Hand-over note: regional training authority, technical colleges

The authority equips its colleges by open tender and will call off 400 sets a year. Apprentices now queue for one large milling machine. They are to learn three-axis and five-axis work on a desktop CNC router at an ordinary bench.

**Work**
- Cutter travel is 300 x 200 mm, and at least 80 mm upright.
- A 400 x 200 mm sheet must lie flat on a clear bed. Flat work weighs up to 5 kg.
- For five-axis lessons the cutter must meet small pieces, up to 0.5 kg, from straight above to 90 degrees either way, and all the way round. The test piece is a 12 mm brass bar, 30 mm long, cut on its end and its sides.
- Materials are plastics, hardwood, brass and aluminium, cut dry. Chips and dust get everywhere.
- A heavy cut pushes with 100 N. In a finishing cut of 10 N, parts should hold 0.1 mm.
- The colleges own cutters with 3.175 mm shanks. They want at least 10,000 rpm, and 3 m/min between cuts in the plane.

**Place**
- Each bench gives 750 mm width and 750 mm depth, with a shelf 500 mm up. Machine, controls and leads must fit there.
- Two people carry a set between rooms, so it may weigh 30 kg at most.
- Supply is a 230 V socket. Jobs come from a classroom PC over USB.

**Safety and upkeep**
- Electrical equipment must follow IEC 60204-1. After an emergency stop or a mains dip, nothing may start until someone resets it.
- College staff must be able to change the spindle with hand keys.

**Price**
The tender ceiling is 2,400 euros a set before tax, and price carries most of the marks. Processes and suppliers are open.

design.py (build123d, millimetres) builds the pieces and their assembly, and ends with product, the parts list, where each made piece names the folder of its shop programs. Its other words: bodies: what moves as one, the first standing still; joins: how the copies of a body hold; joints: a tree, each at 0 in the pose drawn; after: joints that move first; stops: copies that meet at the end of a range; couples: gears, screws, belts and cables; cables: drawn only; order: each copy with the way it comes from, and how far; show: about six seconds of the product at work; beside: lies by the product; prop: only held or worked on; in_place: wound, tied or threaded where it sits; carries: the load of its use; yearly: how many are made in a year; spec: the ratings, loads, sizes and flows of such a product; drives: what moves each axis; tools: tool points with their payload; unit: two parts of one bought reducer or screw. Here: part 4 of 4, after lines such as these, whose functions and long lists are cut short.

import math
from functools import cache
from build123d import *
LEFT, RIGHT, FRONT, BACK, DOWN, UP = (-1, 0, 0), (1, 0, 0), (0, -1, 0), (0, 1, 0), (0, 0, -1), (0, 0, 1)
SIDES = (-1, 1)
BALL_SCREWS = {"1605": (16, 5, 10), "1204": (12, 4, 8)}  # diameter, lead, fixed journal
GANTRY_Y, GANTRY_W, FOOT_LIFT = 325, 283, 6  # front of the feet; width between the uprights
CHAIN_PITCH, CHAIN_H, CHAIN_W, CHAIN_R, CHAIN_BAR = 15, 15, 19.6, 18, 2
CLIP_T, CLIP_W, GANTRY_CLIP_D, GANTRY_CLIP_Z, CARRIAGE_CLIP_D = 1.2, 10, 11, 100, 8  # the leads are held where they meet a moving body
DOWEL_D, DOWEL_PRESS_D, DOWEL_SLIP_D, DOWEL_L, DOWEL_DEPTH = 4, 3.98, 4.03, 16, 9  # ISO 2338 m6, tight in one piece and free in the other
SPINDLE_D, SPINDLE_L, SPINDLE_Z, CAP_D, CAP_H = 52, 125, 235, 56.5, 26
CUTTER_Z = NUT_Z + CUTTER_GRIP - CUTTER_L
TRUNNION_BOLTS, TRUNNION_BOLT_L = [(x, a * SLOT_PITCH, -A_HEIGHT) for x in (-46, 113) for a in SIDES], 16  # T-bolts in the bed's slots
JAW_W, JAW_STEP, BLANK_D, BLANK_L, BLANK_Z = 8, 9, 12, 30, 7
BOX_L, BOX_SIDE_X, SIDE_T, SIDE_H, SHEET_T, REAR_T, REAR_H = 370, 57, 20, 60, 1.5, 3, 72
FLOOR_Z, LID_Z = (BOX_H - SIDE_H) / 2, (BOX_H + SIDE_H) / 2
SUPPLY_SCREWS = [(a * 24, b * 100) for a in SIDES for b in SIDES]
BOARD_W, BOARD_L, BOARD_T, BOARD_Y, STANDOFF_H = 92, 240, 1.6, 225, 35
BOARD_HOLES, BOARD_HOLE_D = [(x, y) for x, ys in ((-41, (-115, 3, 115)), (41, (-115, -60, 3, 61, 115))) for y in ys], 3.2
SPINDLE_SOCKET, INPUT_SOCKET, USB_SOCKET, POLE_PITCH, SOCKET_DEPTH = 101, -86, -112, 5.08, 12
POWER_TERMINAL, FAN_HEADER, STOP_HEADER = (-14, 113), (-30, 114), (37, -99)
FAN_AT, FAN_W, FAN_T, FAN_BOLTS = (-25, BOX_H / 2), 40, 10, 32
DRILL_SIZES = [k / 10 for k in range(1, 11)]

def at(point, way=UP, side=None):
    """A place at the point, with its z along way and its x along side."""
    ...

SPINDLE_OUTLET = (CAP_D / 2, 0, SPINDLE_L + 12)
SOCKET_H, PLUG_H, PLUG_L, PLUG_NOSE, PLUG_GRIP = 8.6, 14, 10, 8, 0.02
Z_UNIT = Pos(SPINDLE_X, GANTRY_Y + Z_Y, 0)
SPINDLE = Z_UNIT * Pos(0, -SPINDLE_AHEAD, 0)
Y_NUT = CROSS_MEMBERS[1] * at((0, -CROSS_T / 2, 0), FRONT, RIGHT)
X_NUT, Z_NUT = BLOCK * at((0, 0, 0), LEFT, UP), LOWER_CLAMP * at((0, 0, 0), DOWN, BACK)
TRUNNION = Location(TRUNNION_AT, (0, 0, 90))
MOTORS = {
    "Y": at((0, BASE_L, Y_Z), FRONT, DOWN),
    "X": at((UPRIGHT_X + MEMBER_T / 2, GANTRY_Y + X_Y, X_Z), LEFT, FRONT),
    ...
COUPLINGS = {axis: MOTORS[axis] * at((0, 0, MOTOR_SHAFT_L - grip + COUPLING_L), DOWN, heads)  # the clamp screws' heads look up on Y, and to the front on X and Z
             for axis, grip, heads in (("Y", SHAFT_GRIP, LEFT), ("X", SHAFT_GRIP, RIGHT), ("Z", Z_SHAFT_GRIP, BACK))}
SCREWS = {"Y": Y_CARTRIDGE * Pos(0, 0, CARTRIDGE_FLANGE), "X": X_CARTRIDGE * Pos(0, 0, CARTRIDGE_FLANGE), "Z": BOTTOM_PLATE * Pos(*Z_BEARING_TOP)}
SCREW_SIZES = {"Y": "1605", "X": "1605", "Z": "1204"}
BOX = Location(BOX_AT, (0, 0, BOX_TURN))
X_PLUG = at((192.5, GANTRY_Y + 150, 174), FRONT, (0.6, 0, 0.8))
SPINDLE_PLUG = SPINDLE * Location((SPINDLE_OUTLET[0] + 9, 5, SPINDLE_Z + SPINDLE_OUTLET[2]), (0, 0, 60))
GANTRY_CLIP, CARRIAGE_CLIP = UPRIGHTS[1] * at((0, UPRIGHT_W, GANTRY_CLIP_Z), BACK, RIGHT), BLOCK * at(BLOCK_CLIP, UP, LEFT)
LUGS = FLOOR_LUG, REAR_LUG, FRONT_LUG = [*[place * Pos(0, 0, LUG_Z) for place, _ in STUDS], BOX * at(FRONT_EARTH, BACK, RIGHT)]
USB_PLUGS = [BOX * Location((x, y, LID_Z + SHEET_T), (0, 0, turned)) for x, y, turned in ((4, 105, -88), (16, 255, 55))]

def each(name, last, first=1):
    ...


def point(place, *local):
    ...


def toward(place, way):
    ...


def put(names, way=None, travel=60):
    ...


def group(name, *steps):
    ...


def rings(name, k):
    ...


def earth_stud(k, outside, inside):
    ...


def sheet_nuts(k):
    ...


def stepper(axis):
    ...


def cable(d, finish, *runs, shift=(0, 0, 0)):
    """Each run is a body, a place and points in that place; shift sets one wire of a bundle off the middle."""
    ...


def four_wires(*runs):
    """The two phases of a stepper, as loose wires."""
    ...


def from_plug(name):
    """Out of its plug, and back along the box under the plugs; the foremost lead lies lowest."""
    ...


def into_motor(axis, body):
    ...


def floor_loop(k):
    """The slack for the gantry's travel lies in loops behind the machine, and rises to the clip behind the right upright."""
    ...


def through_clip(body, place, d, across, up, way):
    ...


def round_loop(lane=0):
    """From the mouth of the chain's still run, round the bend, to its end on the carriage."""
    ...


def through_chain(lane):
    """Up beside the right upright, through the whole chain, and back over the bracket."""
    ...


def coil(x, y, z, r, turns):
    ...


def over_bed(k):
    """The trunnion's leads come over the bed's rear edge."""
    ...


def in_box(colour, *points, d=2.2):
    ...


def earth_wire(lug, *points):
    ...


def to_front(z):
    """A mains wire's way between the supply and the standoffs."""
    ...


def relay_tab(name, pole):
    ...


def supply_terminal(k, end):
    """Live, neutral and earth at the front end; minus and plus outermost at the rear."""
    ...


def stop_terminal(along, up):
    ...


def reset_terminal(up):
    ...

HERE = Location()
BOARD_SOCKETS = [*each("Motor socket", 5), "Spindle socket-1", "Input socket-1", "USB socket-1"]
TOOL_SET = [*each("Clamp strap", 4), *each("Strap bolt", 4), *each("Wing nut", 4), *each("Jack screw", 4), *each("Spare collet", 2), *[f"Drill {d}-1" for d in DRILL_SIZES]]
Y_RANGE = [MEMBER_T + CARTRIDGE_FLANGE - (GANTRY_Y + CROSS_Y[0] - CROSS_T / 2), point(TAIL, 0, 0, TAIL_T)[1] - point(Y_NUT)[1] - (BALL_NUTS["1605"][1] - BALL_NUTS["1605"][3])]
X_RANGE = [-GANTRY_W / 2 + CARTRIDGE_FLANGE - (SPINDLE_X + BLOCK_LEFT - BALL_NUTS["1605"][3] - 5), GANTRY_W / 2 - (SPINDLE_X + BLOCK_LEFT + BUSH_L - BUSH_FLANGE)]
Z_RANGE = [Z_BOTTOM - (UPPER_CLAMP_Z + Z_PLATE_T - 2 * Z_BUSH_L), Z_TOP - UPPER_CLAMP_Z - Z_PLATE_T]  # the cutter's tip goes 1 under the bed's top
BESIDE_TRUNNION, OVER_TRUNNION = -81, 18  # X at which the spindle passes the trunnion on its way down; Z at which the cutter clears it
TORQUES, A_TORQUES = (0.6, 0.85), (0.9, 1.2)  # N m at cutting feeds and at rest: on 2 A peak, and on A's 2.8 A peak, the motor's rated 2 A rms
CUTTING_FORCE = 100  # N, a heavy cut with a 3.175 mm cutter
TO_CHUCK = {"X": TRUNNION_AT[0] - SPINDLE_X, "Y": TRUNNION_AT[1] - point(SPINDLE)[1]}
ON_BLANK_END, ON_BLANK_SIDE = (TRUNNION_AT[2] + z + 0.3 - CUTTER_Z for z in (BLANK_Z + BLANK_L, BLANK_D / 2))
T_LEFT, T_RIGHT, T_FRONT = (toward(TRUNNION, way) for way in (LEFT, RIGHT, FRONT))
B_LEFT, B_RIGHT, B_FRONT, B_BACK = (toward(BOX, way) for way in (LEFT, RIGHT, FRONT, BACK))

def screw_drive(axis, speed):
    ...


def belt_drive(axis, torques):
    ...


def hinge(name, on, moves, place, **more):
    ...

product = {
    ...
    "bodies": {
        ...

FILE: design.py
        "gantry": ["Left upright-1", "Right upright-1", *each("Cross member", 2), *each("Y bushing", 4), *each("Y bushing screw", 4), "Y ball nut-1", *each("Y nut screw", 6),
                   *each("Foot screw", 8), *each("Foot sleeve", 8), *each("X rod", 2), *each("Rod screw", 8, 5), "Bearing cartridge-2", *each("Cartridge screw", 8, 5), *each("Cartridge slot nut", 8, 5),
                   *each("Screw bearing outer", 4, 3), "Stepper case-2", *each("X motor bolt", 4), *each("X motor nut", 4), "Crossbeam-1", *each("Beam screw", 4),
                   *each("Beam slot nut", 4), "Cable chain-1", *each("Chain screw", 2), *each("Chain slot nut", 2), "Lead socket-1", "Lead plug-1",
                   "Gantry clip-1", "Clip slot nut-1", "Clip screw-1"],

        "carriage": ["Carriage block-1", "X ball nut-1", *each("X nut screw", 6), *each("X bushing", 2), *each("X bushing screw", 8), *each("Dowel", 2), "Back plate-1",
                     *each("Back plate screw", 4), "Bottom plate-1", *each("Bottom plate screw", 2), "Top plate-1", *each("Top plate screw", 2), *each("Z rod", 2),
                     *each("Z bearing outer", 2), "Stepper case-3", *each("Z motor screw", 4), "Carriage clip-1", "Clip screw-2", *each("Plate dowel", 4), *each("Z rod screw", 4),
                     "Chain bracket-1", *each("Bracket screw", 2), "Chain end-1", *each("Chain end screw", 2)],
        "slide": ["Lower clamp-1", "Upper clamp-1", *each("Z bushing", 4), *each("Z bushing screw", 4), "Z ball nut-1", *each("Z nut screw", 4), *each("Spindle clamp screw", 2),
                  "Spindle case-1", "Spindle plug-1"],
        "tool": ["Spindle shaft-1", "Collet holder-1", "Collet-1", "Collet nut-1", "Cutter-1"],
        "Y screw": ["Y ball screw-1", "Coupling-1", *each("Coupling screw", 2), "Stepper shaft-1", *each("Screw bearing inner", 2), "Screw bearing spacer-1", "Tail bearing inner-1", "Screw locknut-1"],
        "X screw": ["X ball screw-1", "Coupling-2", *each("Coupling screw", 4, 3), "Stepper shaft-2", *each("Screw bearing inner", 4, 3), "Screw bearing spacer-2", "Screw locknut-2"],
        "Z screw": ["Z ball screw-1", "Coupling-3", *each("Coupling screw", 6, 5), "Stepper shaft-3", *each("Z bearing inner", 2), "Z bearing spacer-1", "Z locknut-1"],
        "cradle": ["Cradle-1", *each("Shaft clamp", 2), *each("Shaft clamp bolt", 4), *each("Shaft pinch screw", 2), "Idle shaft-1", "Drive shaft-1", "Drive shaft screw-1", *each("Tilt bearing inner", 4),
                   *each("Spacer", 3), *each("Shaft nut", 2), "A key-1", "A pulley-1", "Chuck housing-1", *each("Housing screw", 4), *each("Chuck bearing outer", 2),
                   "Stepper case-5", *each("C motor screw", 4), *each("C motor nut", 4), "C belt-1"],
        "chuck": ["Chuck spindle-1", "Chuck body-1", *each("Chuck jaw", 4), *each("Chuck screw", 4), "Blank-1", *each("Chuck bearing inner", 2), "Chuck bearing spacer-1",
                  "C key-1", "C pulley-1", "Chuck nut-1"],
        "A rotor": ["Stepper shaft-4", "A pinion-1", "Pinion screw-1"],
        "C rotor": ["Stepper shaft-5", "C pinion-1", "Pinion screw-2"],
    },
    # Set screws, the chuck's thin nut, and the screws of the bed, gantry and carriage go in with medium threadlocker.
    "joins": [
        *[[f"Screw bearing outer-{k}", f"Bearing cartridge-{(k + 1) // 2}", "press"] for k in range(1, 5)],
        ["Tail bearing outer-1", "Tail block-1", "press"],
        ["Tail bearing inner-1", "Y ball screw-1", "press"],  # a push fit, in which the screw can grow as it warms
        *[[ring, "Bottom plate-1", "press"] for ring in each("Z bearing outer", 2)],
        *[[ring, "Chuck housing-1", "press"] for ring in each("Chuck bearing outer", 2)],
        *[[f"Tilt bearing outer-{k}", f"Bearing block-{(k + 1) // 2}", "clamp"] for k in range(1, 5)],
        *[[f"Coupling-{k}", shaft, "clamp"] for k, axis in enumerate("YXZ", 1) for shaft in (f"{axis} ball screw-1", f"Stepper shaft-{k}")],
        *[[dowel, "Carriage block-1", "press"] for dowel in each("Dowel", 2)], *[[dowel, "Back plate-1", "press"] for dowel in each("Plate dowel", 4)],
        ["Spindle case-1", "Lower clamp-1", "clamp"], ["Spindle case-1", "Upper clamp-1", "clamp"],
        ["Collet holder-1", "Spindle shaft-1", "press"],
        ["Cutter-1", "Collet-1", "clamp"],  # the nut drives the slit collet into its taper, which shuts it on the shank
        ["Idle shaft-1", "Shaft clamp-1", "clamp"], ["Drive shaft-1", "Shaft clamp-2", "clamp"],
        *[[socket, "Control board-1", "solder"] for socket in BOARD_SOCKETS],
        *[[foot, "Box floor-1", "glue"] for foot in each("Rubber foot", 4)],  # self-adhesive
        *[[f"Motor plug-{k}", f"Motor socket-{k}", "press"] for k in range(1, 6)], ["Spindle power plug-1", "Spindle socket-1", "press"],  # held by their contacts and latches
        ["USB A plug-1", "Lid-1", "rests"], ["USB B plug-1", "Lid-1", "rests"],
    ],
    "joints": [
        {"name": "Y", "type": "slide", "on": "base", "moves": "gantry", "at": point(Y_NUT), "axis": BACK, "range": Y_RANGE, "after": {"Z": OVER_TRUNNION}},
        {"name": "X", "type": "slide", "on": "gantry", "moves": "carriage", "at": point(X_NUT), "axis": RIGHT, "range": X_RANGE},
        {"name": "Z", "type": "slide", "on": "carriage", "moves": "slide", "at": point(Z_NUT), "axis": UP, "range": Z_RANGE, "after": {"X": BESIDE_TRUNNION}},
        hinge("spindle", "slide", "tool", SPINDLE * Pos(0, 0, SPINDLE_Z)),
        hinge("A", "base", "cradle", TRUNNION * at((0, 0, 0), RIGHT), range=[-90, 90]),
        hinge("C", "cradle", "chuck", TRUNNION),
        *[hinge(f"{axis} screw", on, f"{axis} screw", SCREWS[axis]) for axis, on in zip("YXZ", ("base", "gantry", "carriage"))],
        hinge("A motor", "base", "A rotor", MOTORS["A"]),
        hinge("C motor", "cradle", "C rotor", MOTORS["C"] * at((0, 0, 0), DOWN)),
    ],
    "stops": [
        {"joint": "Y", "at": Y_RANGE[0], "between": ["Cross member-1", "Bearing cartridge-1"]}, {"joint": "Y", "at": Y_RANGE[1], "between": ["Y ball nut-1", "Tail block-1"]},
        {"joint": "X", "at": X_RANGE[0], "between": ["X nut screw-1", "Bearing cartridge-2"]}, {"joint": "X", "at": X_RANGE[1], "between": ["X bushing-1", "Right upright-1"]},
        {"joint": "Z", "at": Z_RANGE[0], "between": ["Z bushing-1", "Bottom plate-1"]}, {"joint": "Z", "at": Z_RANGE[1], "between": ["Upper clamp-1", "Top plate-1"]},
    ],
    "couples": [
        *[{"follows": f"{axis} screw", "drive": axis, "ratio": -360 / BALL_SCREWS[size][1], "between": [f"{axis} ball screw-1", f"{axis} ball nut-1"], "unit": True} for axis, size in SCREW_SIZES.items()],
        *[{"follows": f"{axis} motor", "drive": axis, "between": [f"{axis} pinion-1", f"{axis} pulley-1"], "belt": f"{axis} belt-1"} for axis in "AC"],
    ],
    "drives": [
        screw_drive("Y", 66), screw_drive("X", 66), screw_drive("Z", 33),
        belt_drive("A", A_TORQUES), belt_drive("C", TORQUES),
        {"joint": "spindle", "by": ["Spindle case-1", "Spindle shaft-1"], "rated": 0.26, "peak": 0.4, "speed": 72000},
    ],
    "tools": [{"on": "Cutter-1", "at": point(SPINDLE, 0, 0, CUTTER_Z), "payload_kg": 0.05}, {"on": "Chuck body-1", "at": point(TRUNNION, 0, 0, BLANK_Z + BLANK_L), "payload_kg": 0.5}],
    # Rails: mains 230 V, 4 A: fused inlet, rocker, stop switch, one pole of the relay, supply. The reset button pulls the relay in, and its other pole holds it.
    #   The stop, the rocker or a dip in the mains drops the relay, and with it every drive and the controller; they stay off until reset is pressed, and then no job is running.
    #   48 V, 16.7 A from the supply to the board's terminal: the spindle, 8.3 A, through a T10A fuse and a chopper that cuts each pulse at 12.8 A, on red and black wires
    #     through the chain; the two converters, 2.7 and 0.2 A. That is 15.7 A at the spindle's peak.
    #   36 V, 5 A from the first converter: five stepper drivers of 2 A peak a phase (A: 2.8 A), which draw 3.3 A together.
    #   12 V, 0.5 A from the second converter: the gate driver, the inputs, and the fan on its header. 3.3 V, 0.1 A from the board's regulator: the controller.
    #   USB feeds nothing. The stop's second contact goes to the board's stop header, and halts the job at once.
    # Earth: from the inlet to studs in the floor and the rear panel, on to the supply and the front plate; lid and sides are bonded by screws on bare metal.
    # Motors: Y by a black lead behind the base; X by a black lead, the in-line plug and its own four wires; Z by a black lead through the chain;
    #   A and C by four wires each over the bed's rear edge. There are no brakes or encoders; the input socket takes home switches and a probe, which the set doesn't hold.
    "cables": [
        cable(CHAIN_H, "black plastic", *round_loop()),  # the chain's rolling links
        cable(4.5, "black rubber", from_plug("Y"), ("base", HERE, [(-170, 522, 22), (-100, 530, 28)]), into_motor("Y", "base")),
        cable(4.5, "black rubber", from_plug("X"), *floor_loop(2), ("gantry", X_PLUG, [(-48, -6, -14), (-24, 0, 3), (-SOCKET_DEPTH, 0, 4.5)])),
        *four_wires(("gantry", X_PLUG, [(PLUG_L, 0, 4.5), (PLUG_L + 8, 0, 4.5)]),
                    ("gantry", HERE, [*reversed(coil(203.5, GANTRY_Y + 156, 178, 20, 2)[:-1]), (184.5, GANTRY_Y + 146, 212), (202.5, GANTRY_Y + 130, 240)]), into_motor("X", "gantry")),
        cable(4.5, "black rubber", from_plug("Z"), *floor_loop(0), *through_chain(4), ("carriage", Z_UNIT, [(-15, 122, 383)]),
              through_clip("carriage", CARRIAGE_CLIP, CARRIAGE_CLIP_D, 1.5, 0, 1), ("carriage", Z_UNIT, [(-11, 62, 394), (-3, 53, 424)]), into_motor("Z", "carriage")),
        *[cable(2.2, f"{colour} plastic", from_plug("spindle"), *floor_loop(1), *through_chain(-6), ("carriage", Z_UNIT, [(-9, 116, 381)]),
                through_clip("carriage", CARRIAGE_CLIP, CARRIAGE_CLIP_D, -2.2, 0, 1), ("carriage", Z_UNIT, [(-2, 70, 398), (8, 62, 430), (22, 52, 426), (24, 46, 400), (36, 30, 399)]),
                ("slide", SPINDLE_PLUG, [(44, 22, 21), (22, 2, 3), (12, 0, 0)]), shift=(0, 0, z)) for colour, z in (("red", 1.2), ("black", -1.2))],
        *[cable(2.2, f"{colour} plastic", ("slide", SPINDLE_PLUG, [(0, 0, z), (-4, 1, z)]), ("slide", SPINDLE * Pos(*SPINDLE_OUTLET), [(0, 0, SPINDLE_Z + 2 * z)]))
          for colour, z in (("red", -1.2), ("black", 1.2))],
        *four_wires(from_plug("A"), over_bed(0), ("base", HERE, [(122, 275, 96)]), into_motor("A", "base")),
        *four_wires(from_plug("C"), over_bed(1), ("base", TRUNNION, [(100, -134, -45), (60, -100, -44), (20, -85, -30), (15, -70, 10), (50, -58, 32)]), into_motor("C", "cradle")),
        in_box("red", *from_plug("C")[2][4:6], d=5),  # marker sleeve
        in_box("brown", (14, 366, 59), (14, 358, 54), (20, 356, 36), (31, 353, 25), *to_front(24), (24, 66, 23), (-2, 44, 30), (-12, 32, 43), (-14, 22, 44)),
        in_box("brown", (-22, 22, 38), (-24, 40, 38), (-36, 68, 41), (-39, 84, 44), stop_terminal(-3, 3)),
        in_box("brown", stop_terminal(-3, -3), (-40, 84, 37), (-30, 68, 46), (0, 68, 55), (19, 66, 52), relay_tab("common", -1)),
        in_box("brown", relay_tab("open", -1), (18, 64, 41), (-4, 72, 34), supply_terminal(-1, -1)),
        in_box("brown", relay_tab("common", -1), (27, 63, 49), relay_tab("common", 1), d=1.6),
        in_box("brown", relay_tab("common", 1), (38, 63, 45), (41, 56, 37), reset_terminal(2), d=1.6),
        in_box("brown", reset_terminal(-2), (41, 51, 28), (37, 61, 31), relay_tab("coil", 1), d=1.6),
        in_box("brown", relay_tab("open", 1), (32, 62, 40), relay_tab("coil", 1), d=1.6),
        in_box("blue", (28, 366, 59), (30, 358, 52), (32, 358, 30), (35, 352, 21), *to_front(20), (24, 68, 19), (4, 72, 29), supply_terminal(0, -1)),
        in_box("blue", supply_terminal(0, -1), (4, 73, 33), (18, 64, 35), relay_tab("coil", -1), d=1.6),
        earth_wire(FLOOR_LUG, (22, 361, 20), (23, 356, 34), (21, 359, 44), (21, 366, 45)),
        earth_wire(FLOOR_LUG, (24, 360, 16), (34, 353, 16), *to_front(16), (26, 66, 15), (13, 72, 28), supply_terminal(1, -1)),
        earth_wire(REAR_LUG, (23, 376, 25), (24, 362, 30), (25, 359, 42), (22, 366, 45)),
        earth_wire(FRONT_LUG, (31, 22, 18), (27, 40, 19), (14, 68, 32), supply_terminal(1, -1)),
        *[in_box(colour, supply_terminal(s, 1), (8 * s - 4, 346, 30), (POWER_TERMINAL[0] + 3 * s, 357, 40), (POWER_TERMINAL[0] + 2.5 * s, 353, 51), (POWER_TERMINAL[0] + 2.5 * s, BOARD_Y + BOARD_L / 2, 52), d=3.2)
          for colour, s in (("red", 1), ("black", -1))],
        *[in_box(colour, (FAN_AT[0] + x, 375, 60), (FAN_AT[0] + x, 360, 64), (FAN_HEADER[0] + x, 344, 62), (FAN_HEADER[0] + x, BOARD_Y + FAN_HEADER[1], 49), d=1.2)
          for colour, x in (("red", -1.3), ("black", 1.3))],
        *[in_box("white", stop_terminal(3, 3 * s), (-40, 97, 44 + 3 * s), (-28, 104 - s, 63), (20, 116 - s, 66), (STOP_HEADER[0] + 1.3 * s, BOARD_Y + STOP_HEADER[1], 60),
                 (STOP_HEADER[0] + 1.3 * s, BOARD_Y + STOP_HEADER[1], 49), d=1.2) for s in SIDES],
        cable(4, "#303236 rubber", ("base", USB_PLUGS[0], [(0, 0, 4), (-14, 0, 4)]),
              ("base", BOX * Pos(0, 0, LID_Z + SHEET_T), [(-8, 200, 3), (-22, 300, 3), (-28, 365, 3), (-8, 340, 3), (8, 220, 8), (30, 150, 3), (10, 125, 8), (-12, 190, 9), (-18, 290, 8),
                                                            (2, 325, 8), (14, 270, 12), (-6, 190, 15), (8, 135, 14), (34, 175, 9), (14, 215, 19), (-22, 205, 13), (-14, 180, 3)]),
              ("base", USB_PLUGS[1], [(-16, 0, 13), (0, 0, 4)])),
    ],
    "order": [
        # base with the Y drive
        *[group(f"{axis} cartridge", put(f"Bearing cartridge-{k}"), put(rings("Screw", 2 * k - 1), inward, 20), put(f"Screw bearing spacer-{k}", outward, 30), put(rings("Screw", 2 * k), outward, 30))
          for k, (axis, inward, outward) in enumerate((("Y", BACK, FRONT), ("X", RIGHT, LEFT)), 1)],
        *[group(f"cross member {k}", put(f"Cross member-{k}"), put(each("Y bushing", 2 * k, 2 * k - 1), BACK, 40), put(each("Y bushing screw", 2 * k, 2 * k - 1), UP, 20)) for k in (1, 2)],
        group("Y drive", put(["Y ball screw-1", "Y ball nut-1"]), put("@cross member 2", BACK, 80), put(each("Y nut screw", 6), FRONT, 40), put(each("Y rod", 2), FRONT, 120),
              put("@cross member 1", FRONT, 380), put("@Y cartridge", FRONT, 40), put("Screw locknut-1", FRONT, 20)),
        group("tail", put("Tail block-1"), put(rings("Tail", 1), FRONT, 20)),
        # A coupling is clamped on one shaft first; its other screw goes in once the motor is bolted on.
        *[group(f"{axis} motor", put(stepper(axis)), put(f"Coupling-{k}", toward(MOTORS[axis], UP), 30),
                put(f"Coupling screw-{2 * k}", toward(COUPLINGS[axis], RIGHT), 20)) for k, axis in enumerate("YX", 1)],
        put("Front member-1"),
        put(each("Cartridge slot nut", 2), LEFT, 130), put(each("Cartridge slot nut", 4, 3), RIGHT, 130),
        put("@Y drive", BACK, 40), put(each("Cartridge screw", 4), BACK, 20), put(each("Rod screw", 2), FRONT, 30),
        put("@tail", BACK, 60), put("Rear member-1", BACK, 40), put(each("Rod screw", 4, 3), BACK, 30), put("@Y motor", BACK, 50), put(each("Y motor bolt", 4), BACK, 110),
        put("Coupling screw-1", UP, 40),
        put(["Bed slot nut-1", "Bed slot nut-3"], LEFT, 120), put(["Bed slot nut-2", "Bed slot nut-4"], LEFT, 80),
        put(["Bed slot nut-5", "Bed slot nut-7"], RIGHT, 120), put(["Bed slot nut-6", "Bed slot nut-8"], RIGHT, 80),
        put("Left plank-1", UP), put("Right plank-1", UP), put(each("Bed screw", 8), UP, 30),
        # gantry with the X drive
        group("left upright", put("Left upright-1"), put(each("Cartridge slot nut", 6, 5), UP, 120), put(each("Cartridge slot nut", 8, 7), UP, 80),
              put("Beam slot nut-1", UP, 180), put("Beam slot nut-2", UP, 140)),
        group("right upright", put("Right upright-1"), put("Clip slot nut-1", DOWN, 120), put("Beam slot nut-3", UP, 180), put("Beam slot nut-4", UP, 140)),
        group("X drive", put(["X ball screw-1", "X ball nut-1"]), put("@X cartridge", LEFT, 40), put("Screw locknut-2", LEFT, 20)),
        group("carriage block", put("Carriage block-1"), put(each("X bushing", 2), LEFT, 60), put(each("X bushing screw", 8), LEFT, 20), put(each("Dowel", 2), FRONT, 20),
              put("Carriage clip-1", UP, 20), put("Clip screw-2", UP, 20)),
        put("@left upright", LEFT), put(each("Foot sleeve", 4), LEFT, 20), put(each("Foot screw", 4), LEFT, 50), put("@X drive", RIGHT, 40), put(each("Cartridge screw", 8, 5), RIGHT, 20),
        put("@carriage block", RIGHT, 190), put(each("X nut screw", 6), LEFT, 30), put(each("X rod", 2), RIGHT, 210), put(each("Rod screw", 6, 5), LEFT, 30),
        put("@right upright", RIGHT), put(each("Foot sleeve", 8, 5), RIGHT, 20), put(each("Foot screw", 8, 5), RIGHT, 50), put(each("Rod screw", 8, 7), RIGHT, 30),
        put("@X motor", RIGHT, 50), put(each("X motor bolt", 4), RIGHT, 100), put(each("X motor nut", 4), LEFT, 15), put("Coupling screw-3", FRONT, 20),
        put("Crossbeam-1", BACK), put(each("Beam screw", 4), BACK, 30), put("Chain slot nut-1", RIGHT, 80), put("Chain slot nut-2", RIGHT, 40),
        put("Cable chain-1", UP, 30), put(each("Chain screw", 2), UP, 30), put(["Lead socket-1", "Lead plug-1"], RIGHT), put("Gantry clip-1", BACK, 20), put("Clip screw-1", BACK, 20),
        group("chain end", put("Chain bracket-1"), put("Chain end-1", DOWN, 20), put(each("Chain end screw", 2), DOWN, 20)),
        put("@chain end", BACK, 40), put(each("Bracket screw", 2), BACK, 20),
        # Z unit
        group("back plate", put("Back plate-1"), put(each("Plate dowel", 2), DOWN, 20), put(each("Plate dowel", 4, 3), UP, 20)),
        put("@back plate", FRONT, 30), put(each("Back plate screw", 4), FRONT, 30),
        group("bottom plate", put("Bottom plate-1"), put(rings("Z", 1), UP, 20), put("Z bearing spacer-1", DOWN, 20), put(rings("Z", 2), DOWN, 20)),
        group("upper clamp", put("Upper clamp-1"), put(each("Z bushing", 4, 3), DOWN, 40), put(each("Z bushing screw", 4, 3), BACK, 20)),
        group("Z unit", put("Lower clamp-1"), put(each("Z bushing", 2), UP, 40), put(each("Z bushing screw", 2), BACK, 20), put(["Z ball screw-1", "Z ball nut-1"], DOWN, 80),
              put(each("Z nut screw", 4), DOWN, 30), put("@bottom plate", DOWN, 30), put("Z locknut-1", DOWN, 20), put("Coupling-3", UP, 20), put("Coupling screw-5", FRONT, 20),
              put(each("Z rod", 2), UP, 130), put("@upper clamp", UP, 70)),
        {"put": ["@Z unit"], "path": [[0, 0, -DOWEL_L / 2 - 2], [0, -80, 0]]}, put(each("Bottom plate screw", 2), DOWN, 30), put("Top plate-1", UP, 30), put(each("Top plate screw", 2), UP, 30),
        put(["Z rod screw-1", "Z rod screw-3"], LEFT, 20), put(["Z rod screw-2", "Z rod screw-4"], RIGHT, 20),
        put(stepper("Z"), UP, 50), put(each("Z motor screw", 4), UP, 70), put("Coupling screw-6", FRONT, 40),
        # trunnion
        group("chuck", put("Chuck spindle-1"), put(["Chuck body-1", *each("Chuck jaw", 4)], UP, 20), put(each("Chuck screw", 4), DOWN, 20)),
        group("chuck housing", put("Chuck housing-1"), put(rings("Chuck", 1), UP, 20), put("Chuck bearing spacer-1", DOWN, 20), put(rings("Chuck", 2), DOWN, 20)),
        *[group(f"{axis} motor", put(stepper(axis)), put(f"{axis} pinion-1", toward(MOTORS[axis], UP), 30), put(f"Pinion screw-{k}", toward(MOTORS[axis], RIGHT), 30)) for k, axis in enumerate("AC", 1)],
        *[group(f"block {k}", put(f"Bearing block-{k}"), put(rings("Tilt", 2 * k - 1), inward, 20), put(f"Spacer-{k}", outward, 30), put(rings("Tilt", 2 * k), outward, 20),
                put(f"Block pinch screw-{k}", T_FRONT, 40)) for k, (inward, outward) in enumerate(((T_RIGHT, T_LEFT), (T_LEFT, T_RIGHT)), 1)],
        # The belts are endless: each is slipped over its pulleys, and tensioned by shifting the motor
        group("trunnion", put("Cradle-1"), put("@chuck housing", UP, 20), put(each("Housing screw", 4), DOWN, 20), put("@chuck", UP, 40), put("C key-1", T_RIGHT, 20),
              put("C pulley-1", DOWN, 30), put("Chuck nut-1", DOWN, 20), put("@C motor", UP, 30), put(each("C motor screw", 4), UP, 70), put(each("C motor nut", 4), DOWN, 20),
              {"put": ["C belt-1"], "in_place": "wound"},
              put(each("Shaft clamp", 2), UP), put(each("Shaft clamp bolt", 4), UP, 30), put("Idle shaft-1", T_LEFT, 30), put("Drive shaft-1", T_RIGHT, 30), put("Drive shaft screw-1", DOWN, 30),
              put(each("Shaft pinch screw", 2), T_FRONT, 30), put("@block 1", T_LEFT), put("Shaft nut-1", T_LEFT, 20), put("@block 2", T_RIGHT, 90),
              put("Trunnion base-1", DOWN, 20), put(each("Block bolt", 4), UP, 30), put("Motor plate-1", T_RIGHT), put(each("Motor plate screw", 4), T_RIGHT, 20),
              put("Spacer-3", T_RIGHT), put("A key-1", DOWN, 40), put("A pulley-1", T_RIGHT, 40), put("Shaft nut-2", T_RIGHT, 20), put("@A motor", T_LEFT, 40),
              put(each("A motor screw", 4), T_LEFT, 65), put(each("A motor nut", 4), T_RIGHT, 20), {"put": ["A belt-1"], "in_place": "wound"}),
        # The T-bolts slide in from the bed's front end, and stand up for the base to be lowered over them; with the cradle tilted, a socket reaches their nuts.
        put(each("Trunnion bolt", 4, 3), FRONT, 280), put(each("Trunnion bolt", 2), FRONT, 120),
        {"put": ["@trunnion"], "path": [[0, 0, TRUNNION_BOLT_L], [0, -380, 0]]},
        *[{"put": [f"Trunnion nut-{k}", f"Trunnion nut-{k + 2}"], "path": [[0, 0, 10], toward(TRUNNION, (0, 12 * s, 0)), [0, 0, 70]]} for k, s in enumerate(SIDES, 1)],
        put("Blank-1", UP, 40),
        # spindle
        group("spindle", put(["Spindle case-1", "Spindle shaft-1"]), put("Collet holder-1", DOWN, 30), put("Collet-1", DOWN, 30), put("Collet nut-1", DOWN, 20), put("Cutter-1", DOWN, 35)),
        put("@spindle", UP, 280), put(each("Spindle clamp screw", 2), FRONT, 50), put("Spindle plug-1", UP),
        # control box
        group("board", put("Control board-1"), put(BOARD_SOCKETS, UP, 20)),
        group("front", put("Front plate-1"), put(["Mains switch-1", "Rocker-1"], B_FRONT, 30), put("Mains switch nut-1", B_BACK, 30), put("Earth lug-3", B_BACK, 20), put("Earth screw-1", B_BACK, 20),
              put("Mains relay-1", B_BACK, 20), put(each("Relay screw", 2), B_BACK, 50)),
        group("rear", put("Rear panel-1"), *earth_stud(2, B_BACK, B_FRONT), put("Fan-1", B_FRONT, 20), put(each("Fan screw", 4), B_BACK, 20), put(each("Fan nut", 4), B_FRONT, 20),
              put("Mains inlet-1", B_BACK, 30), put(each("Inlet screw", 2), B_BACK, 20)),
        group("left side", put("Left side-1"), *sheet_nuts(1), put("Stop legend-1", B_LEFT, 20), put(["Stop switch-1", "Stop button-1"], B_LEFT, 30), put("Stop switch nut-1", B_RIGHT, 30)),
        group("right side", put("Right side-1"), *sheet_nuts(3), put("Rail slot nut-1", B_BACK, 250), put("Rail slot nut-2", B_BACK, 140), put("Side rail-1", B_RIGHT, 20),
              put(each("Rail screw", 2), B_RIGHT, 20), put(["Reset switch-1", "Reset button-1"], B_RIGHT, 30), put("Reset switch nut-1", B_LEFT, 30)),
        group("box", put("Box floor-1"), *earth_stud(1, DOWN, UP), put("Power supply-1", UP), put(each("Standoff", len(BOARD_HOLES)), UP),
              put(each("Floor screw", len(SUPPLY_SCREWS + BOARD_HOLES)), DOWN, 20), put("@board", UP), put(each("Board screw", len(BOARD_HOLES)), UP, 20),
              put("@left side", B_LEFT), put("@right side", B_RIGHT), put(each("Sheet screw", 4), DOWN, 20), put(each("Rubber foot", 4), DOWN, 20),
              put("@front", B_FRONT), put(each("Front plate screw", 2), B_FRONT, 30), put("@rear", B_BACK, 40), put(each("Rear panel screw", 2), B_BACK, 20),
              put("Lid-1", UP), put(each("Sheet screw", 8, 5), UP, 20), put([*each("Motor plug", 5), "Spindle power plug-1"], B_RIGHT, 20), put(["USB A plug-1", "USB B plug-1"], UP)),
        put("@box", UP, 100),
        # tool set
        *[group(f"work clamp {k}", put(f"Clamp strap-{k}"), put(f"Strap bolt-{k}", DOWN), put(f"Wing nut-{k}", UP), put(f"Jack screw-{k}", UP)) for k in range(1, 5)],
        *[put(f"@work clamp {k}", UP) for k in range(1, 5)],
        put([*each("Spare collet", 2), *[f"Drill {d}-1" for d in DRILL_SIZES]], UP),
    ],
    "show": [
        {"move": {"Z": OVER_TRUNNION, "spindle": 360}, "seconds": 0.3},
        {"move": {**TO_CHUCK, "spindle": 1800}, "seconds": 1},
        {"move": {"Z": ON_BLANK_END, "C": 180, "spindle": 3600}, "seconds": 0.8},
        {"move": {"Z": OVER_TRUNNION, "A": 45, "C": 270, "X": TO_CHUCK["X"] + 20, "spindle": 4500}, "seconds": 0.6},
        {"move": {"A": 90, "X": TO_CHUCK["X"] + 36, "spindle": 5400}, "seconds": 0.5},
        {"move": {"Z": ON_BLANK_SIDE, "spindle": 6300}, "seconds": 0.6},
        {"move": {"C": 630, "spindle": 8100}, "seconds": 1},
        {"move": {"Z": OVER_TRUNNION, "spindle": 9000}, "seconds": 0.5},
        {"move": {"X": 105, "Y": 0, "A": 0, "spindle": 9720}, "seconds": 1},
        {"move": {"X": 0, "Z": 0}, "seconds": 0.6},
    ],
    "carries": [{"on": ["Left plank-1", "Right plank-1"], "newtons": 50}],
    "beside": TOOL_SET,
    "spec": {"grams": 25000, "volts": 230, "watts": 800,
             "loads": [{"on": copy, "newtons": CUTTING_FORCE, "way": RIGHT} for copy in ("Collet nut-1", "Chuck body-1")]},
}
